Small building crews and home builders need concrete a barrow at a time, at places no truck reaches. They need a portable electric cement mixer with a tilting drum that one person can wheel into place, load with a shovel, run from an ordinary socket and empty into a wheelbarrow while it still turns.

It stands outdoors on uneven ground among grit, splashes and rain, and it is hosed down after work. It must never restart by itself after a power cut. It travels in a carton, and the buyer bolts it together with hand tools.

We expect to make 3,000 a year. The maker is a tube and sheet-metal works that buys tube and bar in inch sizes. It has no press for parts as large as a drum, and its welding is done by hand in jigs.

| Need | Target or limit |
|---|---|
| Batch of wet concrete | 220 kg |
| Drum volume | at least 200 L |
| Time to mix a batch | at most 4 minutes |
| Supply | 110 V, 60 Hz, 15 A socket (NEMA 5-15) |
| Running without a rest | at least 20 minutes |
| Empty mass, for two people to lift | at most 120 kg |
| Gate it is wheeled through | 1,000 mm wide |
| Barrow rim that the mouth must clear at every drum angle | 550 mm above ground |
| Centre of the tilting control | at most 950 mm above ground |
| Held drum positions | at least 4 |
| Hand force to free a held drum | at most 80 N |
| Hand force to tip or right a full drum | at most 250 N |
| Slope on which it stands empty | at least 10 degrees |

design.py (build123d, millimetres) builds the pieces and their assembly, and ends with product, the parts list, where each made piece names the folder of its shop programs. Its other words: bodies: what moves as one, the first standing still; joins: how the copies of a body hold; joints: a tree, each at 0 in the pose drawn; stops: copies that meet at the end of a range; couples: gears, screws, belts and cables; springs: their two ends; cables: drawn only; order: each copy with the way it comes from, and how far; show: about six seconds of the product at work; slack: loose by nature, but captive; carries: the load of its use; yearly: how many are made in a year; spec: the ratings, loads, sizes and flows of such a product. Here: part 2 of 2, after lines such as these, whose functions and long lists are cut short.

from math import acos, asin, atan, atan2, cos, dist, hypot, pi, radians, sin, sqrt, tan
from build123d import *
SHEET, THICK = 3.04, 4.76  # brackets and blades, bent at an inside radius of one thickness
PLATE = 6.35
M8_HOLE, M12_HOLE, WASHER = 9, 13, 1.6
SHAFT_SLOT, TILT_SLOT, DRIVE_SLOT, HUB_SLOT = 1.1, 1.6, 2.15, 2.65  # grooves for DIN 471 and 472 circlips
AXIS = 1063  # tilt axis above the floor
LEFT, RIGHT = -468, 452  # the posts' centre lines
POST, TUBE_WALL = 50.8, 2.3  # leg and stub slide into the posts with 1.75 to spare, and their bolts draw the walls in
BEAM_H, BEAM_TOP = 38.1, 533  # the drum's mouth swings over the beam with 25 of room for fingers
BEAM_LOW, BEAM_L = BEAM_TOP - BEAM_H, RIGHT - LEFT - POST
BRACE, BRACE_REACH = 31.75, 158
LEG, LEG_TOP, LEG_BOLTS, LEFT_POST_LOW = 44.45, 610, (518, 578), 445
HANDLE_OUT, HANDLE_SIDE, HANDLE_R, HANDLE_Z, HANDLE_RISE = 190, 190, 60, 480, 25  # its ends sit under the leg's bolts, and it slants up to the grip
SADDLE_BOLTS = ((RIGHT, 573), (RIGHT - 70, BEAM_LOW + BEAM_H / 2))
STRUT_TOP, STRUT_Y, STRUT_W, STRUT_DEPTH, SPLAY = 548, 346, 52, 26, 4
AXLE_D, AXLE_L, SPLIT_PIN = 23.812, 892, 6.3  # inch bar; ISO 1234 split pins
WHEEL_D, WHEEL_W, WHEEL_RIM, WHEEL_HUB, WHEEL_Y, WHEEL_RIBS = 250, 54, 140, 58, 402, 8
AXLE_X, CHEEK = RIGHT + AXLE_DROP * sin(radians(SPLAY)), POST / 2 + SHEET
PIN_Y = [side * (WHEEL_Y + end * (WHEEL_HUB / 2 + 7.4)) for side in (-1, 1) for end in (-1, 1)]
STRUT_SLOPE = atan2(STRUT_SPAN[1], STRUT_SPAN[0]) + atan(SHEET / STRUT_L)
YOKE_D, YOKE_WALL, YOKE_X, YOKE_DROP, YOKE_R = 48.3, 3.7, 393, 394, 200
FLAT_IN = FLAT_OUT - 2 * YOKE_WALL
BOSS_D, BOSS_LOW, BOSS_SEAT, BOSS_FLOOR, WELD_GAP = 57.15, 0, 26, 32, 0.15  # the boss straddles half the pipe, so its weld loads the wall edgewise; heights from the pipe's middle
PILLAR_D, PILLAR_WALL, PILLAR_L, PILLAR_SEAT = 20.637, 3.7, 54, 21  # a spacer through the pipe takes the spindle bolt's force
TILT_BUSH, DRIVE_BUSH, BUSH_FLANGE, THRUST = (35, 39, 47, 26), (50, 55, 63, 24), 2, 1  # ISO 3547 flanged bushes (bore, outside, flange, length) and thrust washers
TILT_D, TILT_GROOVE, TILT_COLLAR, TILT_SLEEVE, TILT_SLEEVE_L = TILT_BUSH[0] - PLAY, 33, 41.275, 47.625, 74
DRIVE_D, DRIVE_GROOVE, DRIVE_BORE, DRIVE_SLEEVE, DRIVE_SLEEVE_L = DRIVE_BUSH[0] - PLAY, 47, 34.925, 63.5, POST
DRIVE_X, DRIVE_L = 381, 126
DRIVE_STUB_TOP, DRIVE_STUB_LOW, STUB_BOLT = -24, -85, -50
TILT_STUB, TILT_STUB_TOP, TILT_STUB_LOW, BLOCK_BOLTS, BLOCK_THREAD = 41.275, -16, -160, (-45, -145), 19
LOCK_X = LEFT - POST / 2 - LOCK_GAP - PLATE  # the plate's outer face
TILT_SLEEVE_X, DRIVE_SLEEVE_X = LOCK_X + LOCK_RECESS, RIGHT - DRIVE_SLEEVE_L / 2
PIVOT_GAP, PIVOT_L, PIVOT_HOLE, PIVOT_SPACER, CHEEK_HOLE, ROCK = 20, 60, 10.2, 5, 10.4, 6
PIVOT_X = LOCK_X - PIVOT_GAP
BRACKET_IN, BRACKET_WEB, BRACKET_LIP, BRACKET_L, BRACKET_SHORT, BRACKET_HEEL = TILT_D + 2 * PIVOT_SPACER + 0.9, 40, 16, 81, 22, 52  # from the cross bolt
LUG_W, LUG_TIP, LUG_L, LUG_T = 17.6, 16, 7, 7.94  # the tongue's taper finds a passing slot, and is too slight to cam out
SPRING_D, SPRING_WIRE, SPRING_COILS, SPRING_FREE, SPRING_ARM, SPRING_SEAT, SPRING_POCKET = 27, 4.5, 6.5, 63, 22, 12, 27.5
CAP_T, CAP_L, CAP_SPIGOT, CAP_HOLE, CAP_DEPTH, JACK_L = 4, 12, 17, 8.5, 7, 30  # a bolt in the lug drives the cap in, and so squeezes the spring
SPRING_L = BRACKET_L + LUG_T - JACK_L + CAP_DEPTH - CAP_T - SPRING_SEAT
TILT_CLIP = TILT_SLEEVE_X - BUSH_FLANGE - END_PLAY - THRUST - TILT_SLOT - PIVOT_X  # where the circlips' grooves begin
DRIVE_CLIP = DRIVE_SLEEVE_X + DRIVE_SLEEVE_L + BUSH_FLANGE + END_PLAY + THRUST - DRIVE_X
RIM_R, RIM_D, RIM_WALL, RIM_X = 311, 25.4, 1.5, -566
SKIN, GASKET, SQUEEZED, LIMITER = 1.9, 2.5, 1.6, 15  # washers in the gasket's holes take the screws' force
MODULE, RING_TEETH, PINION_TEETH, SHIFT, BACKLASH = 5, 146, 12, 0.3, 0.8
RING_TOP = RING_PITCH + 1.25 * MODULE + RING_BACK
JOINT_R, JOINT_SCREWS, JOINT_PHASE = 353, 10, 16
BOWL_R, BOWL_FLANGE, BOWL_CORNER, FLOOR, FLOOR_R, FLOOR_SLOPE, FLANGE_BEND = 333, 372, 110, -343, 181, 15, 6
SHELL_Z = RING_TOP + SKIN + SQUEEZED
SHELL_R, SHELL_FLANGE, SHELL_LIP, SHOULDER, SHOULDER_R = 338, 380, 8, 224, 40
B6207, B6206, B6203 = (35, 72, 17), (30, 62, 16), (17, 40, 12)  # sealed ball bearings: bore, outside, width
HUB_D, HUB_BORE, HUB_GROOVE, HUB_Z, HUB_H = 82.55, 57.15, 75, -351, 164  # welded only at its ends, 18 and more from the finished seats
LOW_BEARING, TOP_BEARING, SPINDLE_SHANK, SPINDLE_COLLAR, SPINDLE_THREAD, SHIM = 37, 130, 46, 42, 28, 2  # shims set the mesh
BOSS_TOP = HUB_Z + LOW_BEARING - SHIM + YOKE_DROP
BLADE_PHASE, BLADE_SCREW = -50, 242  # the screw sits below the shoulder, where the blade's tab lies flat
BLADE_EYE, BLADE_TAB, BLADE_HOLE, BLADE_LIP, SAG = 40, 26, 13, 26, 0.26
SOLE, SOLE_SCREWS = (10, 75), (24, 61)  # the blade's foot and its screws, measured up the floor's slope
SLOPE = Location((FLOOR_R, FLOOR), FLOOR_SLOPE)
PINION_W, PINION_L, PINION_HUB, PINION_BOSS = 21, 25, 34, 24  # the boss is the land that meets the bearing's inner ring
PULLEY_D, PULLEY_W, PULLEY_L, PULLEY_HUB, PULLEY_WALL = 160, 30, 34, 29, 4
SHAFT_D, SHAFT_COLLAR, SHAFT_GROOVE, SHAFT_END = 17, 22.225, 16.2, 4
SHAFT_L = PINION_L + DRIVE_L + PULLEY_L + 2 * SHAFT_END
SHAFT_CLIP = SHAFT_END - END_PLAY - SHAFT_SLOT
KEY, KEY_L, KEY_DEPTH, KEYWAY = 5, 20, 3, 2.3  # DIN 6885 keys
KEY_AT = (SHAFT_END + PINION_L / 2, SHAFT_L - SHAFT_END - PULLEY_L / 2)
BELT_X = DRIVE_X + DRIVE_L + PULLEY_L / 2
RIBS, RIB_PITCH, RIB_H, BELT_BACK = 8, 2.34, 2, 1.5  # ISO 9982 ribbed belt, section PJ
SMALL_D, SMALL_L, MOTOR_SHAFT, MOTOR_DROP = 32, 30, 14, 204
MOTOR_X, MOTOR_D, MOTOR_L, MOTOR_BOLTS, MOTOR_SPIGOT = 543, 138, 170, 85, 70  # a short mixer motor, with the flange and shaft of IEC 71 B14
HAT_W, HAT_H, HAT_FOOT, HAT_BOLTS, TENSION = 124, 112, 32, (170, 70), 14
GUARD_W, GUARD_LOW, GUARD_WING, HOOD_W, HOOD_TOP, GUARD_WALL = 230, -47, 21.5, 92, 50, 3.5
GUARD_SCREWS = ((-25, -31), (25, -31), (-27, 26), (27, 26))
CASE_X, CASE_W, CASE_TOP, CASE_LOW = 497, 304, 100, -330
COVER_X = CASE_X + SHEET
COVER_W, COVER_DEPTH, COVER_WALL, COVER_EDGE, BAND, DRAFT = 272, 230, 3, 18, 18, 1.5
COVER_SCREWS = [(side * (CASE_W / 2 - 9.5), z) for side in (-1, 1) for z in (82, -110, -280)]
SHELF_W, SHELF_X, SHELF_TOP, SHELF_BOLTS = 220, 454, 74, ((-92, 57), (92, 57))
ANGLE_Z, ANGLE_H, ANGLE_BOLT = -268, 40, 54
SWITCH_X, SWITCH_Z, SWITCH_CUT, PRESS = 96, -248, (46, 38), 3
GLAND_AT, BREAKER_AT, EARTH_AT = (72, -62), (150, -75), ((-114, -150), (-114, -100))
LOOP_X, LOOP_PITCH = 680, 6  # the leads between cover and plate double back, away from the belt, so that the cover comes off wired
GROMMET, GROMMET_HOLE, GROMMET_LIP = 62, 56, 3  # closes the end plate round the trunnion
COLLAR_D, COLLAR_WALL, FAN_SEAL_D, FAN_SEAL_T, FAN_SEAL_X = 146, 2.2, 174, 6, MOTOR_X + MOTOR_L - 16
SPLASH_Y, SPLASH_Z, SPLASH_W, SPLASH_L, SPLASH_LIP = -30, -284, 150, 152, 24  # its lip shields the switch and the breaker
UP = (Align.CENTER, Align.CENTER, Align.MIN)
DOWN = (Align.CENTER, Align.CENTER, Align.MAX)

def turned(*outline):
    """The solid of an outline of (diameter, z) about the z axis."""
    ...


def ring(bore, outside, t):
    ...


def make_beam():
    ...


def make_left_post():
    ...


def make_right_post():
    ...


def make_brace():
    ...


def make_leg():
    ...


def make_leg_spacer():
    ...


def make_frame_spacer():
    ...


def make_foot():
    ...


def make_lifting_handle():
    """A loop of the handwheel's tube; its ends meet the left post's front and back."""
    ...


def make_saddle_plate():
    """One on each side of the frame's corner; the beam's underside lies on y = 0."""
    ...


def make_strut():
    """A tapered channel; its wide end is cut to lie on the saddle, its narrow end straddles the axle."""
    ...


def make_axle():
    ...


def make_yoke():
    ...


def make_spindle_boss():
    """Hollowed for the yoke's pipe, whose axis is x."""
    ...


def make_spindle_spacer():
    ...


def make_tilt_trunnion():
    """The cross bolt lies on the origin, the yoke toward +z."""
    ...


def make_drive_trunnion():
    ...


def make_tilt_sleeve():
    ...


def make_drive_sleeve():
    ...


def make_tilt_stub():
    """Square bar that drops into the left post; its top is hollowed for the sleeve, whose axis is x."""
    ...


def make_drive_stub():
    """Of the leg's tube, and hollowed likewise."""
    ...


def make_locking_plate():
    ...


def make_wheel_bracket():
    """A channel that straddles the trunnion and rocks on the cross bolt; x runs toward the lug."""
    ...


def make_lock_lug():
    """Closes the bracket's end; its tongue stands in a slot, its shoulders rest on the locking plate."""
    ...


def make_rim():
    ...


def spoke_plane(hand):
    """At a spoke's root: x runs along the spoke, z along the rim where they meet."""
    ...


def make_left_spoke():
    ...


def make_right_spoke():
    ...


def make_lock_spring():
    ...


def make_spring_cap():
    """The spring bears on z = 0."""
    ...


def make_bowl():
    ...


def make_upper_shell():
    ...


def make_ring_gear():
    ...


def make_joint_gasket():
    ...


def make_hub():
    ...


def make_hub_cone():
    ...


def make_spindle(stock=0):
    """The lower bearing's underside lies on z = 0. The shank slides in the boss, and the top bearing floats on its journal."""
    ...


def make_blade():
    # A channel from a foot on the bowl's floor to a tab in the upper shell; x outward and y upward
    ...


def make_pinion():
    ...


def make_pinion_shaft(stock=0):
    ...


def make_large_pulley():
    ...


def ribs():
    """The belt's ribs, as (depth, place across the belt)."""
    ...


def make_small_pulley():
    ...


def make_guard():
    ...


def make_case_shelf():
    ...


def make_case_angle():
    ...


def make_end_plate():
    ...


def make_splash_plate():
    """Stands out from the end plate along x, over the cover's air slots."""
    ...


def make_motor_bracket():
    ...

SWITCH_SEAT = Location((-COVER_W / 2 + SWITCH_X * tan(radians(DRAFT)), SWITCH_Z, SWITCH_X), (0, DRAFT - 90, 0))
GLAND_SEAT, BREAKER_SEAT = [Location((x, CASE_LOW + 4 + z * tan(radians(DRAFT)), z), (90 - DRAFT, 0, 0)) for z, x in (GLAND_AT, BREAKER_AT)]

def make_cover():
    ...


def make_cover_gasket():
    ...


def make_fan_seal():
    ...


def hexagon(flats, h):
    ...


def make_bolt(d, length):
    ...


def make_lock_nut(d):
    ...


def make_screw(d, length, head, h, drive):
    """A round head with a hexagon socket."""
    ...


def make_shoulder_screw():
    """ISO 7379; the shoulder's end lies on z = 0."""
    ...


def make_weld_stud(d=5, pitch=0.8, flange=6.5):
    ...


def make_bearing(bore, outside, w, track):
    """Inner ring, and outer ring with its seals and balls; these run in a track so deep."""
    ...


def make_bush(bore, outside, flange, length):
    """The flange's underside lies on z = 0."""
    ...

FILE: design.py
def make_grommet():
    bore, top = DRIVE_BUSH[0], SHEET + GROMMET_LIP
    return turned((bore, -GROMMET_LIP), (GROMMET - 3, -GROMMET_LIP), (GROMMET, 0), (GROMMET_HOLE, 0), (GROMMET_HOLE, SHEET), (GROMMET, SHEET), (GROMMET - 3, top), (bore, top))

def make_circlip(groove, width, t):
    """DIN 471 on a shaft; with a negative width, DIN 472 in a bore."""
    with BuildPart() as clip:
        with BuildSketch():
            Circle(max(groove / 2, groove / 2 + width))
            Circle(min(groove / 2, groove / 2 + width), mode=Mode.SUBTRACT)
            Rectangle(groove / 7, groove, align=(Align.CENTER, Align.MAX), mode=Mode.SUBTRACT)
        extrude(amount=t)
    return clip.part


def make_key():
    with BuildPart() as key:
        with BuildSketch():
            SlotOverall(KEY_L, KEY)
        extrude(amount=KEY)
    return key.part


def make_split_pin():
    """The eye stands on the axle, whose axis is y; the legs are bent round it."""
    r = AXLE_D / 2
    with BuildPart() as pin:
        Cylinder(2.9, AXLE_D + 6)
        with Locations(Location((0, 0, r + 4.5), (90, 0, 0))):
            Torus(4.2, 1.55)
        with BuildSketch(Plane.YZ.rotated((0, -60, 0))):
            with Locations((0, -r - 1.45)):
                Circle(1.4)
        revolve(axis=Axis.Y, revolution_arc=120)
    return pin.part


def make_wheel_hub():
    half, boss, inside = WHEEL_W / 2 - 3, 40, WHEEL_RIM - 10
    with BuildPart() as hub:
        add(turned((AXLE_D + 0.5, 0), (WHEEL_RIM, 0), (WHEEL_RIM, half + 1), (inside + 1, half + 1), (inside - 6, 6), (inside - 16, 2), (boss, 2), (boss, WHEEL_HUB / 2), (AXLE_D + 0.5, WHEEL_HUB / 2)))
        with BuildPart(mode=Mode.PRIVATE) as rib:
            with BuildSketch(Plane.XZ):
                Polygon((boss / 2 - 2, 0), (inside / 2, 0), (inside / 2, half - 10), (boss / 2 - 2, half - 2), align=None)
            extrude(amount=2, both=True)
        with PolarLocations(0, WHEEL_RIBS):
            add(rib.part)
        mirror(about=Plane.XY)
    return hub.part


def make_tyre():
    half, r, bead = WHEEL_W / 2, WHEEL_D / 2, WHEEL_RIM / 2
    with BuildPart() as tyre:
        with BuildSketch(Plane.XZ) as section:
            Polygon((bead, 0), (r, 0), (r, half), (bead + 8, half), (bead, half - 3), align=None)
            fillet(section.vertices().group_by(Axis.X)[-1].sort_by(Axis.Y)[-1], 7)
            with Locations((bead + 14, half), (bead + 24, half), (r, 5), (r, 14)):
                Circle(1.2, mode=Mode.SUBTRACT)  # rings on the wall, grooves in the tread
        revolve(axis=Axis.Z)
        mirror(about=Plane.XY)
    return tyre.part


def make_belt():
    """Round the large pulley at the origin and the small one on +x."""
    big, small = PULLEY_D / 2 + RIB_H, SMALL_D / 2
    a = asin((big - small) / MOTOR_DROP)
    start, end = (big * sin(a), big * cos(a)), (MOTOR_DROP + small * sin(a), small * cos(a))
    with BuildPart() as belt:
        with BuildLine() as path:
            Line(start, end)
            ThreePointArc(end, (MOTOR_DROP + small, 0), (end[0], -end[1]))
            Line((end[0], -end[1]), (start[0], -start[1]))
            ThreePointArc((start[0], -start[1]), (-big, 0), start)
        with BuildSketch(Plane(start, (sin(a), cos(a), 0), (cos(a), -sin(a), 0))):
            Polygon(*[(-depth, u) for depth, u in ribs()], (BELT_BACK, ribs()[-1][1]), (BELT_BACK, ribs()[0][1]), align=None)
        sweep(path=path.wire())
    return belt.part


def make_motor():
    """The flange lies on z = 0, the shaft points to +z, the capacitor box to +y."""
    with BuildPart() as motor:
        add(turned((0, -2), (MOTOR_SPIGOT - 10, -2), (MOTOR_SPIGOT - 10, 2.5), (MOTOR_SPIGOT, 2.5), (MOTOR_SPIGOT, 0), (105, 0), (105, -14), (MOTOR_D, -24), (MOTOR_D, 8 - MOTOR_L), (MOTOR_D - 16, -MOTOR_L), (0, -MOTOR_L)))
        with Locations((0, MOTOR_D / 2 + 12, -80)):
            Box(80, 56, 90)
        with PolarLocations(MOTOR_BOLTS / 2, 4):
            Hole(6 / 2, 13)
        Hole(20.2 / 2, MOTOR_L - 20)
    return motor.part


def make_motor_shaft():
    with BuildPart() as shaft:
        add(turned((0, 21 - MOTOR_L), (20, 21 - MOTOR_L), (20, 0), (MOTOR_SHAFT, 0), (MOTOR_SHAFT, SMALL_L - 0.5), (5, SMALL_L - 0.5), (5, 17), (0, 17)))
        with Locations(Location((MOTOR_SHAFT / 2 - KEY_DEPTH, 0, SMALL_L / 2), (0, 90, 0))):
            add(make_key())
    return shaft.part


BUTTONS = ((-9, 24), (14, 18))  # stop and start: place and width
TAG_AT = ((-12, -10), (-12, 10), (12, -10), (12, 10), (0, 0))  # mains live and neutral, motor live and neutral, and the holding coil's A1


def make_switch():
    """The bezel lies on the wall at z = 0; barbs catch behind the wall."""
    w, h = SWITCH_CUT[0] - 0.6, SWITCH_CUT[1] - 0.6
    with BuildPart() as switch:
        with BuildSketch():
            RectangleRounded(58, 50, 3)
        extrude(amount=7)
        with BuildSketch():
            RectangleRounded(w, h, 1.5)
        extrude(amount=-42)
        with BuildSketch(Plane.YZ):
            Polygon((-h / 2 - 0.9, -COVER_WALL - 0.05), (-h / 2, -9), (h / 2, -9), (h / 2 + 0.9, -COVER_WALL - 0.05), align=None)
        extrude(amount=8, both=True)
        for x, width in BUTTONS:
            with Locations((x, 0, 7)):
                Box(width + 0.4, 32.4, 2 + PRESS, align=DOWN, mode=Mode.SUBTRACT)
    return switch.part


def make_button(width):
    with BuildPart() as button:
        Box(width, 32, 7, align=UP)
        fillet(button.edges().group_by(Axis.Z)[-1], 1.5)
    return button.part


def make_switch_tags():
    with BuildPart() as tags:
        with Locations(*TAG_AT):
            Box(6.3, 0.8, 9, align=DOWN)
    return tags.part


def make_gland():
    with BuildPart() as gland:
        add(hexagon(25, 17))
        add(turned((0, -11), (20, -11), (20, 17), (24, 17), (22, 24), (15, 27), (0, 27)))
        Hole(9.6 / 2)
    return gland.part


def make_gland_nut():
    with BuildPart() as nut:
        add(hexagon(26, 6))
        Hole(20 / 2)
    return nut.part


def make_breaker():
    """Its shoulder lies on z = 0; the threaded bush holds the reset button."""
    with BuildPart() as breaker:
        Box(14.5, 29, 33, align=DOWN)
        Cylinder(11 / 2, 12, align=UP)
    return breaker.part


def make_breaker_tags():
    with BuildPart() as tags:
        with GridLocations(0, 18, 1, 2):
            Box(6.3, 0.8, 9, align=DOWN)
    return tags.part


def make_breaker_boot():
    with BuildPart() as boot:
        add(hexagon(15, 6))
        add(turned((0, 0), (14, 0), (14, 11), (10, 16), (0, 16)))
        Cylinder(11 / 2, 11, align=UP, mode=Mode.SUBTRACT)
    return boot.part


def make_ring_terminal():
    with BuildPart() as terminal:
        add(ring(5.3, 9.5, 0.8))
        with Locations((6, 0, 0)):
            Box(5, 4, 0.8, align=UP)
        with Locations(Location((7.5, 0, 2), (0, 90, 0))):
            Cylinder(2, 10, align=UP)
    return terminal.part


PLUG_T = 36


def make_plug():
    """The cord leaves at the top, the pins stand on the back, and the test and reset buttons on the front."""
    with BuildPart() as plug:
        with BuildSketch(Plane.XZ):
            with Locations((0, -14)):
                RectangleRounded(50, 80, 8)
        extrude(amount=PLUG_T / 2, both=True)
        with Locations((-9, -PLUG_T / 2, -14), (9, -PLUG_T / 2, -14)):
            Box(12, 3, 8)
        Cone(7.5, 6, 40, align=UP)
    return plug.part


def make_plug_pins():
    """NEMA 5-15P."""
    with BuildPart() as pins:
        with Locations((-6.35, 5.2), (6.35, 5.2)):
            Box(1.52, 6.35, 17.5, align=DOWN)
        with Locations((0, -6.7)):
            Cylinder(4.75 / 2, 20.6, align=DOWN)
    return pins.part


# ---- Places

def facing(origin, z, x=None):
    return Plane(origin, x or ((0, 1, 0) if z[0] else (1, 0, 0)), z).location


def on_axis(x, drop=0):
    """On the tilt axis, or so far under it, pointing to +x; keyways hang down."""
    return facing((x, 0, AXIS - drop), (1, 0, 0), (0, 0, -1))


def on_drum(z):
    return Pos(0, 0, AXIS + z)


FRONT, BACK, WEST, EAST, FLIP = (0, -1, 0), (0, 1, 0), (-1, 0, 0), (1, 0, 0), Rot(180, 0, 0)
COVER = facing((COVER_X + SQUEEZED, 0, AXIS), EAST)
SWITCH, GLAND, BREAKER = COVER * SWITCH_SEAT, COVER * GLAND_SEAT, COVER * BREAKER_SEAT * Pos(0, 0, -COVER_WALL)
MOTOR = facing((MOTOR_X, 0, AXIS - MOTOR_DROP), WEST, FRONT)
MOTOR_END = on_axis(MOTOR_X - SMALL_L, MOTOR_DROP) * FLIP
EARTHS = [facing((COVER_X, y, AXIS + z), EAST, (0, 0, -1)) for y, z in EARTH_AT]  # one stud for the cord, one for the motor
PLUG = Pos(536, -20, 652)
SHAFT = on_axis(DRIVE_X - PINION_L - SHAFT_END)
SPLAYED = Pos(RIGHT, 0, STRUT_TOP) * Rot(0, -SPLAY, 0)
STRUT = facing((0, -CHEEK - 2 * SHEET * sin(STRUT_SLOPE), 2 * SHEET * cos(STRUT_SLOPE)), (0, sin(STRUT_SLOPE), -cos(STRUT_SLOPE)), (0, -cos(STRUT_SLOPE), -sin(STRUT_SLOPE)))
BLADE_TURNS = [Rot(0, 0, BLADE_PHASE + a) for a in (0, 180)]
BLADES = [on_drum(0) * turn * facing((0, 2 * SHEET + BLADE_HOLE, 0), FRONT) for turn in BLADE_TURNS]
SOLE_SEATS = [Pos(0, 0, -FLOOR) * turn * Plane.XZ.location * SLOPE * Location((x, 0, 0), (90, 0, 0)) for turn in BLADE_TURNS for x in SOLE_SCREWS]  # on the bowl
BLADE_SEATS = [*[on_drum(FLOOR) * at for at in SOLE_SEATS], *[on_drum(BLADE_SCREW) * turn * facing((SHELL_R, 0, 0), EAST) for turn in BLADE_TURNS]]
GUARD_SEATS = [facing((FLAT_IN - GUARD_WALL, y, AXIS + z), WEST) for y, z in GUARD_SCREWS]
WHEELS = [facing((AXLE_X, side * WHEEL_Y, WHEEL_D / 2), BACK) for side in (-1, 1)]
PIVOT = facing((PIVOT_X, 0, AXIS), FRONT)
LATCH = Pos(PIVOT_X, 0, AXIS) * FLIP

BOSS_BOLT = on_drum(BOSS_SEAT - PILLAR_L - YOKE_DROP) * FLIP
BLOCK_SEATS = [facing((LEFT, POST / 2, AXIS + z), BACK) for z in BLOCK_BOLTS]
FRAME_BOLTS = [*[((LEFT, z), POST) for z in LEG_BOLTS], *[(at, 2 * CHEEK) for at in SADDLE_BOLTS], ((RIGHT, AXIS + ANGLE_Z), 2 * CHEEK), ((RIGHT, AXIS + STUB_BOLT), POST)]
CASE_BOLTS = [*[(CASE_X - SHEET, y, z) for y, z in (*SHELF_BOLTS, (-ANGLE_BOLT, ANGLE_Z), (ANGLE_BOLT, ANGLE_Z))],
              *[(CASE_X, at.position.X, at.position.Y - MOTOR_DROP) for at in GridLocations(*HAT_BOLTS, 2, 2)]]
THROUGH = [*[(facing((x, -grip / 2, z), FRONT), grip) for (x, z), grip in FRAME_BOLTS], *[(facing((x, y, AXIS + z), WEST), 2 * SHEET) for x, y, z in CASE_BOLTS]]

if __name__ == "__main__":
    brace, saddle_plate, strut, case_angle = make_brace(), make_saddle_plate(), make_strut(), make_case_angle()
    blade, left_spoke, right_spoke, tilt_bush, drive_bush = make_blade(), make_left_spoke(), make_right_spoke(), make_bush(*TILT_BUSH), make_bush(*DRIVE_BUSH)
    leg_spacer, frame_spacer, terminal, earth_nut = make_leg_spacer(), make_frame_spacer(), make_ring_terminal(), make_lock_nut(5)
    limiter, seal_ring, seal_lip, guard_washer = ring(8.4, LIMITER, SQUEEZED), ring(10.6, 14, 1), ring(8.7, 10.58, 1.3), ring(5.3, 15, 1)
    long_bolt, short_bolt, nut, washer = make_bolt(8, 70), make_bolt(8, 20), make_lock_nut(8), ring(8.4, 16, WASHER)
    wheel_hub, tyre, wheel_washer, split_pin = make_wheel_hub(), make_tyre(), ring(25, 44, 4), make_split_pin()
    low_bearing, top_bearing, shaft_bearing = make_bearing(*B6207, 2), make_bearing(*B6206, 2), make_bearing(*B6203, 1)
    key, shaft_clip, motor_bolt = make_key(), make_circlip(SHAFT_GROOVE, 2.3, 1), make_bolt(6, 12)
    joint_screw, blade_screw = make_screw(8, 16, 14, 4.4, 5), make_screw(8, 20, 14, 4.4, 5)
    guard_screw, cover_screw = make_screw(5, 12, 9.5, 3.7, 0), make_screw(4.2, 16, 8, 3.5, 0)
    half_turns, pivot_washer, pivot_spacer, earth_stud = (Rot(0, 0, 0), Rot(0, 0, 180)), ring(10.5, 20, 2), ring(10.5, 20, PIVOT_SPACER), make_weld_stud()
    assembly = Compound(children=[
        on_axis(LEFT + POST / 2, AXIS - BEAM_TOP + BEAM_H / 2) * make_beam(),  # Beam-1
        Pos(LEFT, 0, LEFT_POST_LOW) * make_left_post(),  # Left post-1
        Pos(RIGHT, 0, BEAM_LOW) * make_right_post(),  # Right post-1
        *[facing((x + way * (POST / 2 + BRACE_REACH), 0, BEAM_TOP), (-way, 0, 1), (way, 0, 1)) * Pos(-BRACE / 2, 0, 0) * brace for x, way in ((LEFT, 1), (RIGHT, -1))],  # Brace
        Pos(LEFT, 0, PLATE) * make_leg(),  # Leg-1
        Pos(LEFT, 0, 0) * make_foot(),  # Foot-1
        Pos(LEFT, 0, HANDLE_Z) * Rot(0, HANDLE_RISE, 0) * make_lifting_handle(),  # Lifting handle-1
        *[facing((x, LEG / 2, z), FRONT) * leg_spacer for (x, z), _ in (*FRAME_BOLTS[:2], FRAME_BOLTS[5])],  # Leg spacer
        *[facing((x, POST / 2, z), FRONT) * frame_spacer for (x, z), _ in FRAME_BOLTS[2:5]],  # Frame spacer
        *[facing((RIGHT, y, BEAM_LOW), FRONT) * saddle_plate for y in (-POST / 2, CHEEK)],  # Saddle plate
        *[SPLAYED * turn * STRUT * strut for turn in half_turns],  # Strut
        facing((AXLE_X, 0, WHEEL_D / 2), BACK) * make_axle(),  # Axle-1
        *[at * wheel_hub for at in WHEELS],  # Wheel hub
        *[at * tyre for at in WHEELS],  # Tyre
        *[at * Pos(0, 0, z) * wheel_washer for at in WHEELS for z in (-WHEEL_HUB / 2 - 4.3, WHEEL_HUB / 2 + 0.3)],  # Wheel washer
        *[Pos(AXLE_X, y, WHEEL_D / 2) * FLIP * split_pin for y in PIN_Y],  # Split pin
        *[at * Pos(0, 0, WASHER) * long_bolt for at, _ in THROUGH[:6]],  # Frame bolt
        *[at * Pos(0, 0, WASHER) * short_bolt for at, _ in THROUGH[6:14]],  # Case bolt
        *[at * washer for at, _ in THROUGH],  # Washer
        *[at * Pos(0, 0, -grip) * FLIP * nut for at, grip in THROUGH],  # Nut
        Pos(LEFT, 0, AXIS) * make_tilt_stub(),  # Tilt stub-1
        on_axis(TILT_SLEEVE_X) * make_tilt_sleeve(),  # Tilt sleeve-1
        *[at * tilt_bush for at in (on_axis(TILT_SLEEVE_X) * FLIP, on_axis(TILT_SLEEVE_X + TILT_SLEEVE_L))],  # Tilt bush
        Pos(RIGHT, 0, AXIS) * make_drive_stub(),  # Drive stub-1
        on_axis(DRIVE_SLEEVE_X) * make_drive_sleeve(),  # Drive sleeve-1
        *[at * drive_bush for at in (on_axis(DRIVE_SLEEVE_X) * FLIP, on_axis(DRIVE_SLEEVE_X + DRIVE_SLEEVE_L))],  # Drive bush
        facing((CASE_X, 0, AXIS + DRIVE_SLEEVE / 2), (0, 0, 1), FRONT) * make_case_shelf(),  # Case shelf-1
        facing((LOCK_X + PLATE, 0, AXIS), WEST, (0, 0, 1)) * make_locking_plate(),  # Locking plate-1
        *[at * washer for at in BLOCK_SEATS],  # Block washer
        *[at * Pos(0, 0, WASHER) * short_bolt for at in BLOCK_SEATS],  # Block bolt
        on_drum(0) * make_yoke(),  # Yoke-1
        on_drum(-YOKE_DROP) * make_spindle_boss(),  # Spindle boss-1
        BOSS_BOLT * FLIP * make_spindle_spacer(),  # Spindle spacer-1
        on_axis(PIVOT_X) * make_tilt_trunnion(),  # Tilt trunnion-1
        on_axis(DRIVE_X) * make_drive_trunnion(),  # Drive trunnion-1
        on_axis(PIVOT_X + TILT_CLIP + TILT_SLOT) * ring(35.1, 45, THRUST),  # Tilt washer-1
        on_axis(DRIVE_X + DRIVE_CLIP - THRUST) * ring(50.1, 62, THRUST),  # Drive washer-1
        on_axis(PIVOT_X + TILT_CLIP + TILT_SLOT - 1.5) * make_circlip(TILT_GROOVE, 3.9, 1.5),  # Tilt circlip-1
        on_axis(DRIVE_X + DRIVE_CLIP) * make_circlip(DRIVE_GROOVE, 5.1, 2),  # Drive circlip-1
        facing((FLAT_IN, 0, AXIS), WEST, FRONT) * make_guard(),  # Guard-1
        *[at * guard_washer for at in GUARD_SEATS],  # Guard washer
        *[at * Pos(0, 0, 1) * guard_screw for at in GUARD_SEATS],  # Guard screw
        on_axis(PIVOT_X - BRACKET_WEB - THICK) * make_wheel_bracket(),  # Wheel bracket-1
        LATCH * Pos(0, 0, BRACKET_L) * make_lock_lug(),  # Lock lug-1
        on_axis(RIM_X) * make_rim(),  # Rim-1
        *[on_drum(0) * Rot(a, 0, 0) * spoke_plane(-1).location * left_spoke for a in (0, 180)],  # Left spoke
        *[on_drum(0) * Rot(a, 0, 0) * spoke_plane(1).location * right_spoke for a in (0, 180)],  # Right spoke
        LATCH * Pos(-SPRING_ARM, 0, SPRING_SEAT) * make_lock_spring(),  # Lock spring-1
        LATCH * Pos(-SPRING_ARM, 0, SPRING_SEAT + SPRING_L) * make_spring_cap(),  # Spring cap-1
        LATCH * Pos(-SPRING_ARM, 0, BRACKET_L + LUG_T) * make_bolt(8, JACK_L),  # Spring guide-1
        PIVOT * Pos(0, 0, -PIVOT_L / 2) * make_shoulder_screw(),  # Pivot bolt-1
        *[PIVOT * Pos(0, 0, z) * pivot_washer for z in (PIVOT_L / 2 - 2.2, 0.2 - PIVOT_L / 2)],  # Pivot washer
        *[PIVOT * turn * Pos(0, 0, TILT_D / 2 + 0.3) * pivot_spacer for turn in (Rot(), FLIP)],  # Pivot spacer
        PIVOT * FLIP * Pos(0, 0, PIVOT_L / 2) * nut,  # Pivot nut-1
        on_drum(HUB_Z + LOW_BEARING) * make_spindle(),  # Spindle-1
        on_drum(BOSS_TOP - YOKE_DROP) * ring(35.1, 45, SHIM),  # Shim-1
        BOSS_BOLT * ring(13, 24, 2.5),  # Spindle washer-1
        BOSS_BOLT * Pos(0, 0, 2.5) * ring(12.2, 21.1, 2.5),  # Spring washer-1
        BOSS_BOLT * Pos(0, 0, 5) * make_bolt(12, 90),  # Spindle bolt-1
        on_drum(HUB_Z + LOW_BEARING) * low_bearing[0],  # Low bearing inner-1
        on_drum(HUB_Z + LOW_BEARING) * low_bearing[1],  # Low bearing outer-1
        on_drum(HUB_Z + TOP_BEARING) * top_bearing[0],  # Top bearing inner-1
        on_drum(HUB_Z + TOP_BEARING) * top_bearing[1],  # Top bearing outer-1
        on_drum(HUB_Z + LOW_BEARING - 2.5) * make_circlip(HUB_GROOVE, -6.4, 2.5),  # Hub circlip-1
        on_drum(HUB_Z) * make_hub(),  # Hub-1
        on_drum(HUB_Z + HUB_H) * make_hub_cone(),  # Hub cone-1
        on_drum(FLOOR) * make_bowl(),  # Bowl-1
        on_drum(RING_TOP) * FLIP * make_ring_gear(),  # Ring gear-1
        on_drum(SHELL_Z - (SQUEEZED + GASKET) / 2) * make_joint_gasket(),  # Joint gasket-1
        *[on_drum(SHELL_Z - SQUEEZED) * at * limiter for at in PolarLocations(JOINT_R, JOINT_SCREWS, JOINT_PHASE)],  # Joint washer
        on_drum(SHELL_Z) * make_upper_shell(),  # Upper shell-1
        *[on_drum(SHELL_Z + SKIN) * at * joint_screw for at in PolarLocations(JOINT_R, JOINT_SCREWS, JOINT_PHASE)],  # Joint screw
        *[at * blade for at in BLADES],  # Blade
        *[at * Pos(0, 0, 1) * blade_screw for at in BLADE_SEATS],  # Blade screw
        *[at * seal_ring for at in BLADE_SEATS],  # Seal ring
        *[at * Pos(0, 0, -0.15) * seal_lip for at in BLADE_SEATS],  # Seal lip
        *[at * FLIP * Pos(0, 0, SKIN + SAG + SHEET) * nut for at in BLADE_SEATS],  # Blade nut
        SHAFT * make_pinion_shaft(),  # Pinion shaft-1
        *[on_axis(x) * shaft_bearing[0] for x in (DRIVE_X, DRIVE_X + DRIVE_L - B6203[2])],  # Shaft bearing inner
        *[on_axis(x) * shaft_bearing[1] for x in (DRIVE_X, DRIVE_X + DRIVE_L - B6203[2])],  # Shaft bearing outer
        *[SHAFT * Location((SHAFT_D / 2 - KEY_DEPTH, 0, z), (0, 90, 0)) * key for z in KEY_AT],  # Key
        *[SHAFT * Pos(0, 0, z) * shaft_clip for z in (SHAFT_CLIP, SHAFT_L - SHAFT_CLIP - 1)],  # Shaft circlip
        on_axis(DRIVE_X - PINION_L) * make_pinion(),  # Pinion-1
        on_axis(BELT_X) * make_large_pulley(),  # Large pulley-1
        on_axis(BELT_X) * make_belt(),  # Belt-1
        on_axis(MOTOR_X - SMALL_L, MOTOR_DROP) * make_small_pulley(),  # Small pulley-1
        MOTOR_END * ring(5.5, 18, 2),  # Pulley washer-1
        MOTOR_END * Pos(0, 0, 2) * make_bolt(5, 12),  # Pulley bolt-1
        MOTOR * make_motor(),  # Motor-1
        on_axis(MOTOR_X, MOTOR_DROP) * FLIP * make_motor_shaft(),  # Motor shaft-1
        MOTOR * Rot(0, 0, 90) * make_motor_bracket(),  # Motor bracket-1
        *[MOTOR * Pos(0, 0, SHEET) * at * motor_bolt for at in PolarLocations(MOTOR_BOLTS / 2, 4)],  # Motor bolt
        *[facing((CASE_X, side * POST / 2, AXIS + ANGLE_Z), (0, side, 0), (0, 0, side)) * case_angle for side in (-1, 1)],  # Case angle
        facing((CASE_X, 0, AXIS), EAST) * make_end_plate(),  # End plate-1
        Pos(COVER_X, SPLASH_Y, AXIS + SPLASH_Z) * FLIP * make_splash_plate(),  # Splash plate-1
        on_axis(CASE_X) * make_grommet(),  # Grommet-1
        on_axis(FAN_SEAL_X, MOTOR_DROP) * make_fan_seal(),  # Fan seal-1
        *[at * earth_stud for at in EARTHS],  # Earth stud
        *[at * Pos(0, 0, 1) * terminal for at in EARTHS],  # Earth terminal
        *[at * Pos(0, 0, 1.8) * earth_nut for at in EARTHS],  # Earth nut
        COVER * Pos(0, 0, -(SQUEEZED + GASKET) / 2) * make_cover_gasket(),  # Cover gasket-1
        COVER * make_cover(),  # Cover-1
        *[facing((CASE_X, y, AXIS + z), WEST) * cover_screw for y, z in COVER_SCREWS],  # Cover screw
        SWITCH * make_switch(),  # Switch-1
        SWITCH * Pos(0, 0, -42) * make_switch_tags(),  # Switch tags-1
        SWITCH * Pos(BUTTONS[0][0], 0, 5) * make_button(BUTTONS[0][1]),  # Stop button-1
        SWITCH * Pos(BUTTONS[1][0], 0, 5) * make_button(BUTTONS[1][1]),  # Start button-1
        GLAND * make_gland(),  # Gland-1
        GLAND * FLIP * Pos(0, 0, COVER_WALL) * make_gland_nut(),  # Gland nut-1
        BREAKER * make_breaker(),  # Breaker-1
        BREAKER * Pos(0, 0, -33) * make_breaker_tags(),  # Breaker tags-1
        BREAKER * Pos(0, 0, COVER_WALL) * make_breaker_boot(),  # Breaker boot-1
        PLUG * make_plug(),  # Plug-1
        PLUG * facing((0, PLUG_T / 2, -14), FRONT, WEST) * make_plug_pins(),  # Plug pins-1
    ])

def made(material, finish, *names):
    return {name: {"folder": name.lower().replace(" ", "_"), "material": material, "finish": finish} for name in names}


def bought(what, material, finish, *names, **more):
    return {name: {"bought": what, "material": material, "finish": finish, **more} for name in names}


def thread(male, d, pitch, z0, z1, x=0, y=0):
    return {"male": male, "d": d, "pitch": pitch, "from": [x, y, z0], "to": [x, y, z1]}


def copies(name, last, first=1):
    return [f"{name}-{k}" for k in range(first, last + 1)]


def one(*names):
    return [name if name[-1].isdigit() or name[0] == "@" else f"{name}-1" for name in names]


def join(how, first, *others):
    return [[*one(first, other), how] for other in others]


def put(way, travel, *names):
    return {"put": one(*names), "from": way, "travel": travel}


def lead(path, *names):
    return {"put": one(*names), "path": path}


def group(name, first, *steps):
    return {"group": name, "steps": [{"put": one(*first)}, *steps]}


def bolt_up(first, last):
    """Case bolts go in from behind the end plate, beside the post."""
    behind = [lead([(-22, 0, 0), (0, 150 if CASE_BOLTS[k][1] > 0 else -150, 0)], name) for k in range(first, last) for name in (f"Washer-{k + 7}", f"Case bolt-{k + 1}")]
    return [*behind, put(EAST, 15, *copies("Nut", last + 6, first + 7))]

def screw_blades(first, last):
    """Each screw goes in from outside, through its sealing washer; the nut is held inside."""
    steps = []
    for k in range(first, last):
        seat = Rot(BLADE_SEATS[k].orientation)
        steps += [put(spot(seat, 0, 0, 1), 5, f"Seal ring-{k + 1}", f"Seal lip-{k + 1}"), put(spot(seat, 0, 0, 1), 25, f"Blade screw-{k + 1}"),
                  lead([spot(seat, 0, 0, -18), spot(BLADE_TURNS[(0, 0, 1, 1, 0, 1)[k]], *((0, -50, 0) if k < 4 else (-200, -100, 0))), (0, 0, 650)], f"Blade nut-{k + 1}")]
    return steps


def hinge(name, on, at, axis, **more):
    return {"name": name, "type": "hinge", "on": on, "moves": name, "at": at, "axis": axis, **more}


def spot(place, *at):
    return tuple((place * Pos(*at)).position)


def cable(d, colour, *through):
    return {"d": d, "finish": f"{colour} rubber", "through": [[*(body or ["frame"]), at, way] for at, way, *body in through]}


ABOVE, BELOW = (0, 0, 1), (0, 0, -1)
YELLOW, BLACK, SLATE, MILD, TOUGH = "#e6b800 paint", "#141416 paint", "#232a36 paint", "mild steel S235", "structural steel S355"
MOTOR_NAME = "enclosed capacitor-run mixer motor 110 V 60 Hz, 1100 W in and 750 W out, 30 minute duty, 1700 rpm, 138 x 170, B14 flange, IP54, with capacitor, fan and thermal protector with its own lead"
BREAKER_NAME = "thermal circuit breaker 125 V 15 A, push to reset, bush M11 x 1, with sealing boot"
BUSH_PLASTIC = "filled pa6 with solid lubricant"
SEAL_NAME = "bonded sealing washer for M8, steel 10.6 x 14 x 1 with a nitrile lip"
SWITCH_NAME = "two-pole no-volt-release push-button switch 125 V 16 A, five tags with coil terminal A1, IP54"
WHEEL_NAME = "solid rubber wheel 250 x 54, plain bore for a 24 mm axle, 200 kg"
PLUG_NAME = "NEMA mains plug 5-15P, rainproof, with built-in ground-fault interrupter, short cord SJTW 14/3, 15 A"
GLAND_NAME = "nylon cable gland M20 x 1.5 with locknut, for a 9 mm cord"
TAGS = [spot(SWITCH, x, y, -50) for x, y in TAG_AT]
LEADS = [spot(MOTOR, 40, MOTOR_D / 2 + 22, z) for z in (-50, -65, -80, -95)]
EARTH_ENDS, BREAKER_TAGS = [spot(at, 17, 0, 3) for at in EARTHS], [spot(BREAKER, 0, y, -41) for y in (-9, 9)]
SPLICE, SWITCH_WAY = spot(GLAND, 0, 0, -20), spot(Rot(SWITCH.orientation), 0, 0, -1)

product = {
    "name": "Concrete mixer 250 L",
    "yearly": 3000,
    "pieces": {
        **made(MILD, BLACK, "Beam", "Lifting handle", "Left post", "Right post", "Brace", "Leg", "Leg spacer", "Frame spacer", "Saddle plate", "Strut", "Axle", "Tilt stub", "Drive stub",
               "Drive sleeve", "Case shelf", "Case angle", "End plate", "Splash plate", "Motor bracket"),
        **made(TOUGH, BLACK, "Foot"),
        **made(MILD, SLATE, "Tilt sleeve", "Locking plate", "Wheel bracket", "Rim", "Left spoke", "Right spoke"),
        **made(TOUGH, SLATE, "Lock lug"),
        **made(TOUGH, YELLOW, "Yoke", "Spindle boss", "Spindle spacer", "Tilt trunnion", "Drive trunnion", "Hub", "Blade"),
        **made(MILD, YELLOW, "Hub cone"),
        **made("steel DC01", YELLOW, "Bowl", "Upper shell"),
        **made("cast iron", YELLOW, "Ring gear"),
        **made("steel C45", "blackened steel", "Pinion shaft"),
        **made("alloy steel 42CrMo4", "blackened steel", "Spindle", "Pinion"),
        **made("free-cutting steel 11SMnPb30", "blackened steel", "Small pulley"),
        **made("free-cutting steel 11SMnPb30", "zinc steel", "Spring cap"),
        **made("aluminium A380", "aluminium", "Large pulley"),
        **made("PP V0", "#18181a plastic", "Cover"),
        **made("PP", "#2a2022 plastic", "Guard"),
        **made("foam", "black rubber", "Joint gasket", "Cover gasket", "Fan seal"),  # closed-cell EPDM sponge
        **made("spring steel", "zinc steel", "Lock spring"),
        # Screws in tapped holes are set with thread locker
        **{name: {"bought": size} for name, size in {
            "Frame bolt": "ISO4017 M8x70", "Case bolt": "ISO4017 M8x20", "Block bolt": "ISO4017 M8x20", "Spring guide": "ISO4017 M8x30",
            "Spindle bolt": "ISO4017 M12x90", "Motor bolt": "ISO4017 M6x12", "Pulley bolt": "ISO4017 M5x12", "Joint screw": "ISO7380 M8x16",
            "Guard screw": "ISO7045 M5x12", "Cover screw": "TAPPING 4.2x16", "Nut": "ISO7040 M8", "Blade nut": "ISO7040 M8", "Pivot nut": "ISO7040 M8", "Earth nut": "ISO7040 M5",
            "Washer": "ISO7089 M8", "Block washer": "ISO7089 M8", "Pivot washer": "ISO7089 M10", "Spindle washer": "ISO7089 M12", "Wheel washer": "ISO7089 M24"}.items()},
        **bought("sealed ball bearing 6203-2RS, 17 x 40 x 12", "bearing steel 100Cr6", "steel", "Shaft bearing inner", "Shaft bearing outer"),
        **bought("sealed ball bearing 6207-2RS C3, 35 x 72 x 17", "bearing steel 100Cr6", "steel", "Low bearing inner", "Low bearing outer"),
        **bought("sealed ball bearing 6206-2RS C3, 30 x 62 x 16", "bearing steel 100Cr6", "steel", "Top bearing inner", "Top bearing outer"),
        **bought("flanged plain bush 35 x 39 x 26, flange 47, plastic", BUSH_PLASTIC, "dark grey plastic", "Tilt bush"),
        **bought("flanged plain bush 50 x 55 x 24, flange 63, plastic", BUSH_PLASTIC, "dark grey plastic", "Drive bush"),
        **bought("shim ring 35 x 45 x 1, stainless, DIN 988", "stainless steel 304", "stainless steel", "Tilt washer"),
        **bought("shim ring 50 x 62 x 1, stainless, DIN 988", "stainless steel 304", "stainless steel", "Drive washer"),
        **bought("rubber grommet for a 56 mm hole, 56 x 50, 3 mm panel", "rubber EPDM", "black rubber", "Grommet"),
        **bought("shaft circlip DIN 471 17 x 1", "spring steel", "blackened steel", "Shaft circlip", flexible=True),
        **bought("shaft circlip DIN 471 35 x 1.5", "spring steel", "blackened steel", "Tilt circlip", flexible=True),
        **bought("shaft circlip DIN 471 50 x 2", "spring steel", "blackened steel", "Drive circlip", flexible=True),
        **bought("bore circlip DIN 472 72 x 2.5", "spring steel", "blackened steel", "Hub circlip", flexible=True),
        **bought("shim ring 35 x 45 x 2, steel, DIN 988", "steel", "steel", "Shim"),  # a pack of thinner ones, chosen at assembly
        **bought("steel spacer for M10, 10.5 x 20 x 5", "steel", "zinc steel", "Pivot spacer"),
        **bought("spring washer DIN 127 B M12, pressed flat", "spring steel", "zinc steel", "Spring washer"),
        **bought("large washer DIN 440 M5, 18 x 2", "steel", "zinc steel", "Pulley washer"),
        **bought("large washer ISO7093 M5, 15 x 1", "steel", "zinc steel", "Guard washer"),
        **bought("small washer ISO7092 M8, 15 x 1.6", "steel", "zinc steel", "Joint washer"),
        **bought(SEAL_NAME, "steel", "zinc steel", "Seal ring"),
        **bought(SEAL_NAME, "rubber NBR", "black rubber", "Seal lip"),
        **bought("parallel key DIN6885 A 5 x 5 x 20, steel C45", "steel C45", "steel", "Key"),
        **bought("opened split pin ISO1234 6.3 x 40, in 24 mm pin", "mild steel", "zinc steel", "Split pin", set=True),
        "Blade screw": {"bought": "ISO7380 M8x20", "finish": YELLOW},
        **bought("shoulder screw ISO 7379, shoulder 10 x 60, thread M8 x 13", "alloy steel 12.9", "zinc steel", "Pivot bolt", threads=[thread(True, 8, 1.25, -2.8, -13)]),
        **bought("weld stud M5 x 16, ISO 13918 PT, steel 4.8, copper plated", MILD, "copper plated steel", "Earth stud", threads=[thread(True, 5, 0.8, 2, 16)]),
        **bought("crimp ring terminal M5, 1.5-2.5 mm2", "copper", "tin", "Earth terminal"),
        **bought(WHEEL_NAME, "PP", "#7d8088 plastic", "Wheel hub"),
        **bought(WHEEL_NAME, "rubber", "black rubber", "Tyre"),
        **bought("ribbed belt 8 PJ 737", "rubber", "black rubber", "Belt"),
        **bought(MOTOR_NAME, "aluminium", "grey paint", "Motor", grams=10000, threads=[thread(False, 6, 1, 0, -13, *tuple(at.position)[:2]) for at in PolarLocations(MOTOR_BOLTS / 2, 4)]),
        **bought(MOTOR_NAME, "steel C45", "steel", "Motor shaft", threads=[thread(False, 5, 0.8, SMALL_L - 0.5, 17)]),
        **bought(SWITCH_NAME, "PA6 V0", "#f0c020 plastic", "Switch", grams=90),
        **bought(SWITCH_NAME, "brass", "brass", "Switch tags"),
        **bought(SWITCH_NAME, "PA6 V0", "#c8302a plastic", "Stop button"),
        **bought(SWITCH_NAME, "PA6 V0", "#1f7a55 plastic", "Start button"),
        **bought(GLAND_NAME, "PA6", "black plastic", "Gland", threads=[thread(True, 20, 1.5, 0, -11)]),
        **bought(GLAND_NAME, "PA6", "black plastic", "Gland nut", threads=[thread(False, 20, 1.5, 0, 6)]),
        **bought(BREAKER_NAME, "PBT-GF30 V0", "black plastic", "Breaker", grams=20, threads=[thread(True, 11, 1, 0, 12)]),
        **bought(BREAKER_NAME, "brass", "brass", "Breaker tags"),
        **bought(BREAKER_NAME, "PVC", "black plastic", "Breaker boot", threads=[thread(False, 11, 1, 0, 11)]),
        **bought(PLUG_NAME, "PVC", "black plastic", "Plug"),
        **bought(PLUG_NAME, "brass", "brass", "Plug pins")},
    "bodies": {
        "frame": one("Beam"),
        "tilt": one("Yoke", "Spindle boss", "Spindle spacer", "Tilt trunnion", "Drive trunnion", "Tilt washer", "Drive washer", "Tilt circlip", "Drive circlip", "Guard", *copies("Guard washer", 4), *copies("Guard screw", 4),
                    "Spindle", "Shim", "Spindle washer", "Spring washer", "Spindle bolt", "Low bearing inner", "Top bearing inner", *copies("Shaft bearing outer", 2)),
        "handwheel": one("Wheel bracket", "Lock lug", "Rim", *copies("Left spoke", 2), *copies("Right spoke", 2), "Spring guide", "Spring cap", "Pivot bolt", *copies("Pivot washer", 2), *copies("Pivot spacer", 2), "Pivot nut"),
        "drum": one("Hub", "Low bearing outer", "Top bearing outer", "Hub circlip", "Hub cone", "Bowl", "Ring gear", "Joint gasket", "Upper shell", *copies("Blade", 2),
                    *copies("Joint screw", JOINT_SCREWS), *copies("Joint washer", JOINT_SCREWS), *[copy for name in ("Blade screw", "Seal ring", "Seal lip", "Blade nut") for copy in copies(name, 6)]),
        "pinion": one("Pinion shaft", "Pinion", "Large pulley", *copies("Shaft bearing inner", 2), *copies("Key", 2), *copies("Shaft circlip", 2)),
        "motor": one("Motor shaft", "Small pulley", "Pulley washer", "Pulley bolt"),
        "front wheel": ["Wheel hub-1", "Tyre-1"], "rear wheel": ["Wheel hub-2", "Tyre-2"], "stop": one("Stop button"), "start": one("Start button"),
        "plug": one("Plug", "Plug pins")},
    "joins": [  # MIG fillets, made in jigs before coating; the rim is also butt welded to itself, the earth studs are stud welded, and the locking plate is welded on the post's side
        *join("weld", "Beam", "Left post", "Right post", "Brace-1", "Brace-2", "Frame spacer-2"), *join("weld", "Left post", "Brace-1", "Lifting handle"), *join("weld", "Right post", "Brace-2", "Frame spacer-1", "Frame spacer-3"),
        *join("weld", "Leg", "Foot", *copies("Leg spacer", 2)), *join("weld", "Saddle plate-1", "Strut-1"), *join("weld", "Saddle plate-2", "Strut-2"), *join("weld", "Axle", *copies("Strut", 2)),
        *join("weld", "Tilt sleeve", "Tilt stub", "Locking plate"), *join("weld", "Drive sleeve", "Drive stub", "Case shelf"), *join("weld", "Drive stub", "Leg spacer-3"),
        *join("weld", "End plate", "Splash plate", *copies("Earth stud", 2)), *join("weld", "Yoke", "Spindle boss", "Spindle spacer", "Tilt trunnion", "Drive trunnion"),
        *join("weld", "Hub cone", "Hub", "Bowl"), *join("weld", "Bowl", "Hub"),
        *join("weld", "Wheel bracket", "Lock lug", *copies("Left spoke", 2), *copies("Right spoke", 2)), *join("weld", "Rim", *copies("Left spoke", 2), *copies("Right spoke", 2)),
        *join("press", "Tilt sleeve", *copies("Tilt bush", 2)), *join("press", "Drive sleeve", *copies("Drive bush", 2)), *join("glue", "Motor", "Fan seal"),
        *join("press", "Spindle", "Low bearing inner"), *join("press", "Hub", "Low bearing outer", "Top bearing outer"),
        *join("press", "Pinion shaft", *copies("Shaft bearing inner", 2)), *join("press", "Drive trunnion", *copies("Shaft bearing outer", 2)), *join("snap", "Switch", "Cover")],
    "joints": [
        hinge("tilt", "frame", (0, 0, AXIS), EAST, after={"handwheel": ROCK}, holds_by=one("Lock lug", "Locking plate")),
        hinge("handwheel", "tilt", (PIVOT_X, 0, AXIS), BACK, range=[0, ROCK]),
        hinge("drum", "tilt", (0, 0, AXIS), ABOVE),
        hinge("pinion", "tilt", (DRIVE_X, 0, AXIS), EAST),
        hinge("motor", "frame", (MOTOR_X, 0, AXIS - MOTOR_DROP), EAST),
        *[hinge(name, "frame", tuple(at.position), BACK) for name, at in zip(("front wheel", "rear wheel"), WHEELS)],
        *[{"name": name, "type": "slide", "on": "frame", "moves": name, "at": spot(SWITCH, x, 0, 5), "axis": SWITCH_WAY, "range": [0, PRESS]} for name, (x, _) in zip(("stop", "start"), BUTTONS)],
        {"name": "plug", "type": "ball", "on": "frame", "moves": "plug", "at": spot(PLUG, 0, 0, 40), "axis": ABOVE, "slack": True}],
    "stops": [{"joint": "handwheel", "at": 0, "between": one("Lock lug", "Locking plate")}, {"joint": "handwheel", "at": ROCK, "between": one("Wheel bracket", "Locking plate")}],
    "couples": [{"follows": "pinion", "drive": "motor", "between": one("Large pulley", "Small pulley"), "belt": "Belt-1"},
                {"follows": "drum", "drive": "pinion", "ratio": -PINION_TEETH / RING_TEETH, "between": one("Ring gear", "Pinion")}],
    "springs": [{"copy": "Lock spring-1", "from": ["tilt", spot(LATCH, -SPRING_ARM, 0, SPRING_SEAT)], "to": ["handwheel", spot(LATCH, -SPRING_ARM, 0, SPRING_SEAT + SPRING_L)]}],
    "cables": [  # mains cord; its live through the breaker to the switch, its neutral to the switch, its earth to the stud; the motor's four leads
        # The red lead feeds the switch's coil through the motor's protector: a trip drops the switch out, and only the green button starts it again.
        # The tags carry sealed receptacles, and cable ties bundle the motor's leads; bare faces between end plate, case angles and right post earth the frame
        cable(9, "black", (spot(PLUG, 0, 0, 40), ABOVE, "plug"), ((539, -40, 712), FRONT), ((540, -62, 680), BELOW), ((557, -62, 660), EAST), (spot(GLAND, 0, 0, 27), ABOVE), (SPLICE, ABOVE)),
        cable(3, "black", (SPLICE, ABOVE), ((604, -70, 778), EAST), (BREAKER_TAGS[0], BELOW)), cable(3, "black", (BREAKER_TAGS[1], ABOVE), ((629, -70, 792), WEST), (TAGS[0], FRONT)),
        cable(3, "white", (SPLICE, ABOVE), (TAGS[1], FRONT)),
        cable(3, "green", (SPLICE, ABOVE), ((600, -100, 758), EAST), ((LOOP_X - 20, -100, 758), EAST), ((LOOP_X - 20, -118, 782), WEST), ((560, -118, 782), WEST),
              ((526, -116, 830), ABOVE), (EARTH_ENDS[0], ABOVE)),
        *[cable(3, colour, (TAGS[k + 2], BACK), ((630, y, 860), EAST), ((LOOP_X, y, 910), ABOVE), ((LOOP_X, y, 960), ABOVE), ((650, y, 990), WEST), (LEADS[k + 1], BACK))
          for k, colour in enumerate(("black", "white", "red")) for y in [-100 + k * LOOP_PITCH]],
        cable(3, "green", (EARTH_ENDS[1], BELOW), ((549, -110, 915), EAST), (LEADS[0], BACK))],
    "order": [
        group("frame", ["Beam"], put(WEST, 30, "Left post"), put(EAST, 30, "Right post"), put((1, 0, 1), 40, "Brace-1"), put((-1, 0, 1), 40, "Brace-2"), put(FRONT, 60, *copies("Frame spacer", 3)), put(WEST, 60, "Lifting handle")),
        group("leg", ["Foot"], put(ABOVE, 30, "Leg"), put(FRONT, 50, *copies("Leg spacer", 2))),
        group("axle", ["Axle"], put(ABOVE, 40, *copies("Strut", 2)), put(ABOVE, 100, *copies("Saddle plate", 2))),
        group("tilt block", ["Tilt stub"], put(ABOVE, 40, "Tilt sleeve"), put(WEST, 20, "Locking plate"), put(WEST, 35, "Tilt bush-1"), put(EAST, 35, "Tilt bush-2")),
        group("drive block", ["Drive stub"], put(FRONT, 50, "Leg spacer-3"), put(ABOVE, 40, "Drive sleeve"), put(ABOVE, 20, "Case shelf"), put(WEST, 35, "Drive bush-1"), put(EAST, 60, "Drive bush-2")),
        group("handwheel", ["Rim"], *[lead([spot(Rot(a, 0, 0) * Rot(spoke_plane(hand).location.orientation), -15, 0, 0), (80, 0, 0)], f"{name} spoke-{k}")
                                      for name, hand in (("Left", -1), ("Right", 1)) for k, a in ((1, 0), (2, 180))], put(EAST, 60, "Wheel bracket"), put(BELOW, 20, "Lock lug")),
        group("plate", ["End plate"], put(EAST, 20, *copies("Earth stud", 2)), put(EAST, 20, "Splash plate"), put(EAST, 20, "Grommet")),
        group("shaft", ["Pinion shaft"], put(WEST, 50, "Shaft bearing inner-1", "Shaft bearing outer-1"), put(BELOW, 10, "Key-1")),
        group("yoke", ["Yoke"], put(ABOVE, 70, "Spindle spacer"), put(ABOVE, 30, "Spindle boss"), put(WEST, 30, "Tilt trunnion"), put(EAST, 50, "Drive trunnion"), put(WEST, 40, "Guard"),
              put(WEST, 120, *copies("Guard washer", 4)), put(WEST, 120, *copies("Guard screw", 4)), put(WEST, 170, "@shaft"), put(EAST, 60, "Shaft bearing inner-2", "Shaft bearing outer-2"),
              put(BELOW, 10, "Key-2"), put(WEST, 35, "Pinion"), put(WEST, 10, "Shaft circlip-1"),
              put(WEST, 150, "@tilt block"), put(EAST, 130, "@drive block"), put(EAST, 75, "Drive washer"), put(EAST, 70, "Drive circlip"), put(WEST, 65, "Tilt washer"), put(WEST, 65, "Tilt circlip")),
        group("spindle", ["Spindle"], put(BELOW, 75, "Low bearing inner", "Low bearing outer")),
        group("cone", ["Hub cone"], put(BELOW, 170, "Hub")),
        group("bowl", ["Bowl"], put(ABOVE, 450, "@cone"), put(BELOW, 160, "Top bearing inner", "Top bearing outer"), put(BELOW, 160, "@spindle"), put(BELOW, 70, "Hub circlip"),
              put(BELOW, 480, "Ring gear"), put(ABOVE, 420, *copies("Blade", 2)), *screw_blades(0, 4),
              put(ABOVE, 230, "Joint gasket"), put(ABOVE, 20, *copies("Joint washer", JOINT_SCREWS)), put(ABOVE, 230, "Upper shell"), put(ABOVE, 20, *copies("Joint screw", JOINT_SCREWS)), *screw_blades(4, 6)),
        group("motor", ["Motor", "Motor shaft"], put(WEST, 40, "Motor bracket"), put(WEST, 20, *copies("Motor bolt", 4)), put(WEST, 35, "Small pulley"), put(WEST, 10, "Pulley washer"), put(WEST, 20, "Pulley bolt"),
              put(EAST, 25, "Fan seal")),
        group("cover", ["Cover"], lead([(0, 0, 20), (-180, 0, 0)], "Breaker", "Breaker tags"), put(BELOW, 15, "Breaker boot"),
              put(FRONT, 60, "Switch", "Switch tags", "Stop button", "Start button"), put(BELOW, 20, "Gland"), put(ABOVE, 15, "Gland nut")),
        {"put": ["@frame"]}, put(BELOW, 180, "@leg"), put(BELOW, 100, "@axle"), put(ABOVE, 180, "@yoke"), put(FRONT, 20, "Case angle-1"), put(BACK, 20, "Case angle-2"),
        put(FRONT, 10, *copies("Washer", 6)), put(FRONT, 80, *copies("Frame bolt", 6)), put(BACK, 20, *copies("Nut", 6)),
        put(BELOW, 50, "Split pin-1", "Split pin-3"), put(FRONT, 90, "Wheel washer-2"), put(BACK, 90, "Wheel washer-3"), put(FRONT, 90, "Wheel hub-1", "Tyre-1"), put(BACK, 90, "Wheel hub-2", "Tyre-2"),
        put(FRONT, 25, "Wheel washer-1"), put(BACK, 25, "Wheel washer-4"), put(BELOW, 50, "Split pin-2", "Split pin-4"),
        put(BACK, 10, *copies("Block washer", 2)), put(BACK, 25, *copies("Block bolt", 2)),
        put(BELOW, 10, "Lock spring"), put(BELOW, 15, "Spring cap"),  # the spring goes in slack, and its bolt squeezes it last
        put(WEST, 80, "@handwheel"), put(ABOVE, 70, *copies("Pivot spacer", 2)), put(FRONT, 10, "Pivot washer-1"), put(FRONT, 80, "Pivot bolt"), put(BACK, 20, "Pivot washer-2"), put(BACK, 20, "Pivot nut"), put(BELOW, 35, "Spring guide"),
        put(ABOVE, 10, "Shim"), put(ABOVE, 520, "@bowl"), put(BELOW, 10, "Spindle washer"), put(BELOW, 10, "Spring washer"), put(BELOW, 95, "Spindle bolt"),
        put(EAST, 60, "@plate"), *bolt_up(0, 4), put(EAST, 45, "Large pulley"), put(EAST, 10, "Shaft circlip-2"),
        put(EAST, 40, "Belt"), lead([(0, 0, TENSION / 2), (60, 0, 0)], "@motor"), *bolt_up(4, 8),  # the motor enters the belt, and is pushed down to tighten it
        put(EAST, 20, *copies("Earth terminal", 2)), put(EAST, 20, *copies("Earth nut", 2)), put(EAST, 20, "Cover gasket"), put(EAST, 230, "@cover"), put(WEST, 20, *copies("Cover screw", 6)),
        put(BELOW, 30, "Plug", "Plug pins")],  # moulded on the cord, which is wired before the cover closes
    "show": [{"move": {"handwheel": ROCK}, "seconds": 0.3}, {"move": {"tilt": 60}, "seconds": 1}, {"move": {"handwheel": 0, "start": PRESS}, "seconds": 0.3},
             {"move": {"motor": -22000, "start": 0}, "seconds": 2.2, "steady": True}, {"move": {"handwheel": ROCK, "motor": -25000}, "seconds": 0.3, "steady": True},
             {"move": {"tilt": 120, "motor": -37000}, "seconds": 1.2, "steady": True}, {"move": {"handwheel": 0, "motor": -45000}, "seconds": 0.8, "steady": True}],
    "carries": [{"on": one("Bowl"), "newtons": 2500}],
    "spec": {"volts": 110, "watts": 1100, "size": [1395, 890, 1525], "grams": 106000,
             "loads": [{"in": "Bowl-1", "bar": 0.2}, {"joint": "drum", "newton_metres": 250},  # the head of wet concrete, and the motor's full torque
                       {"joint": "tilt", "newton_metres": 190}],  # two hands on the locked wheel
             "work": [{"drive": "motor", "by": "motor", "out": "drum", "newtons": 190000, "rated": 4200}]},  # the torque that lifts a batch
}
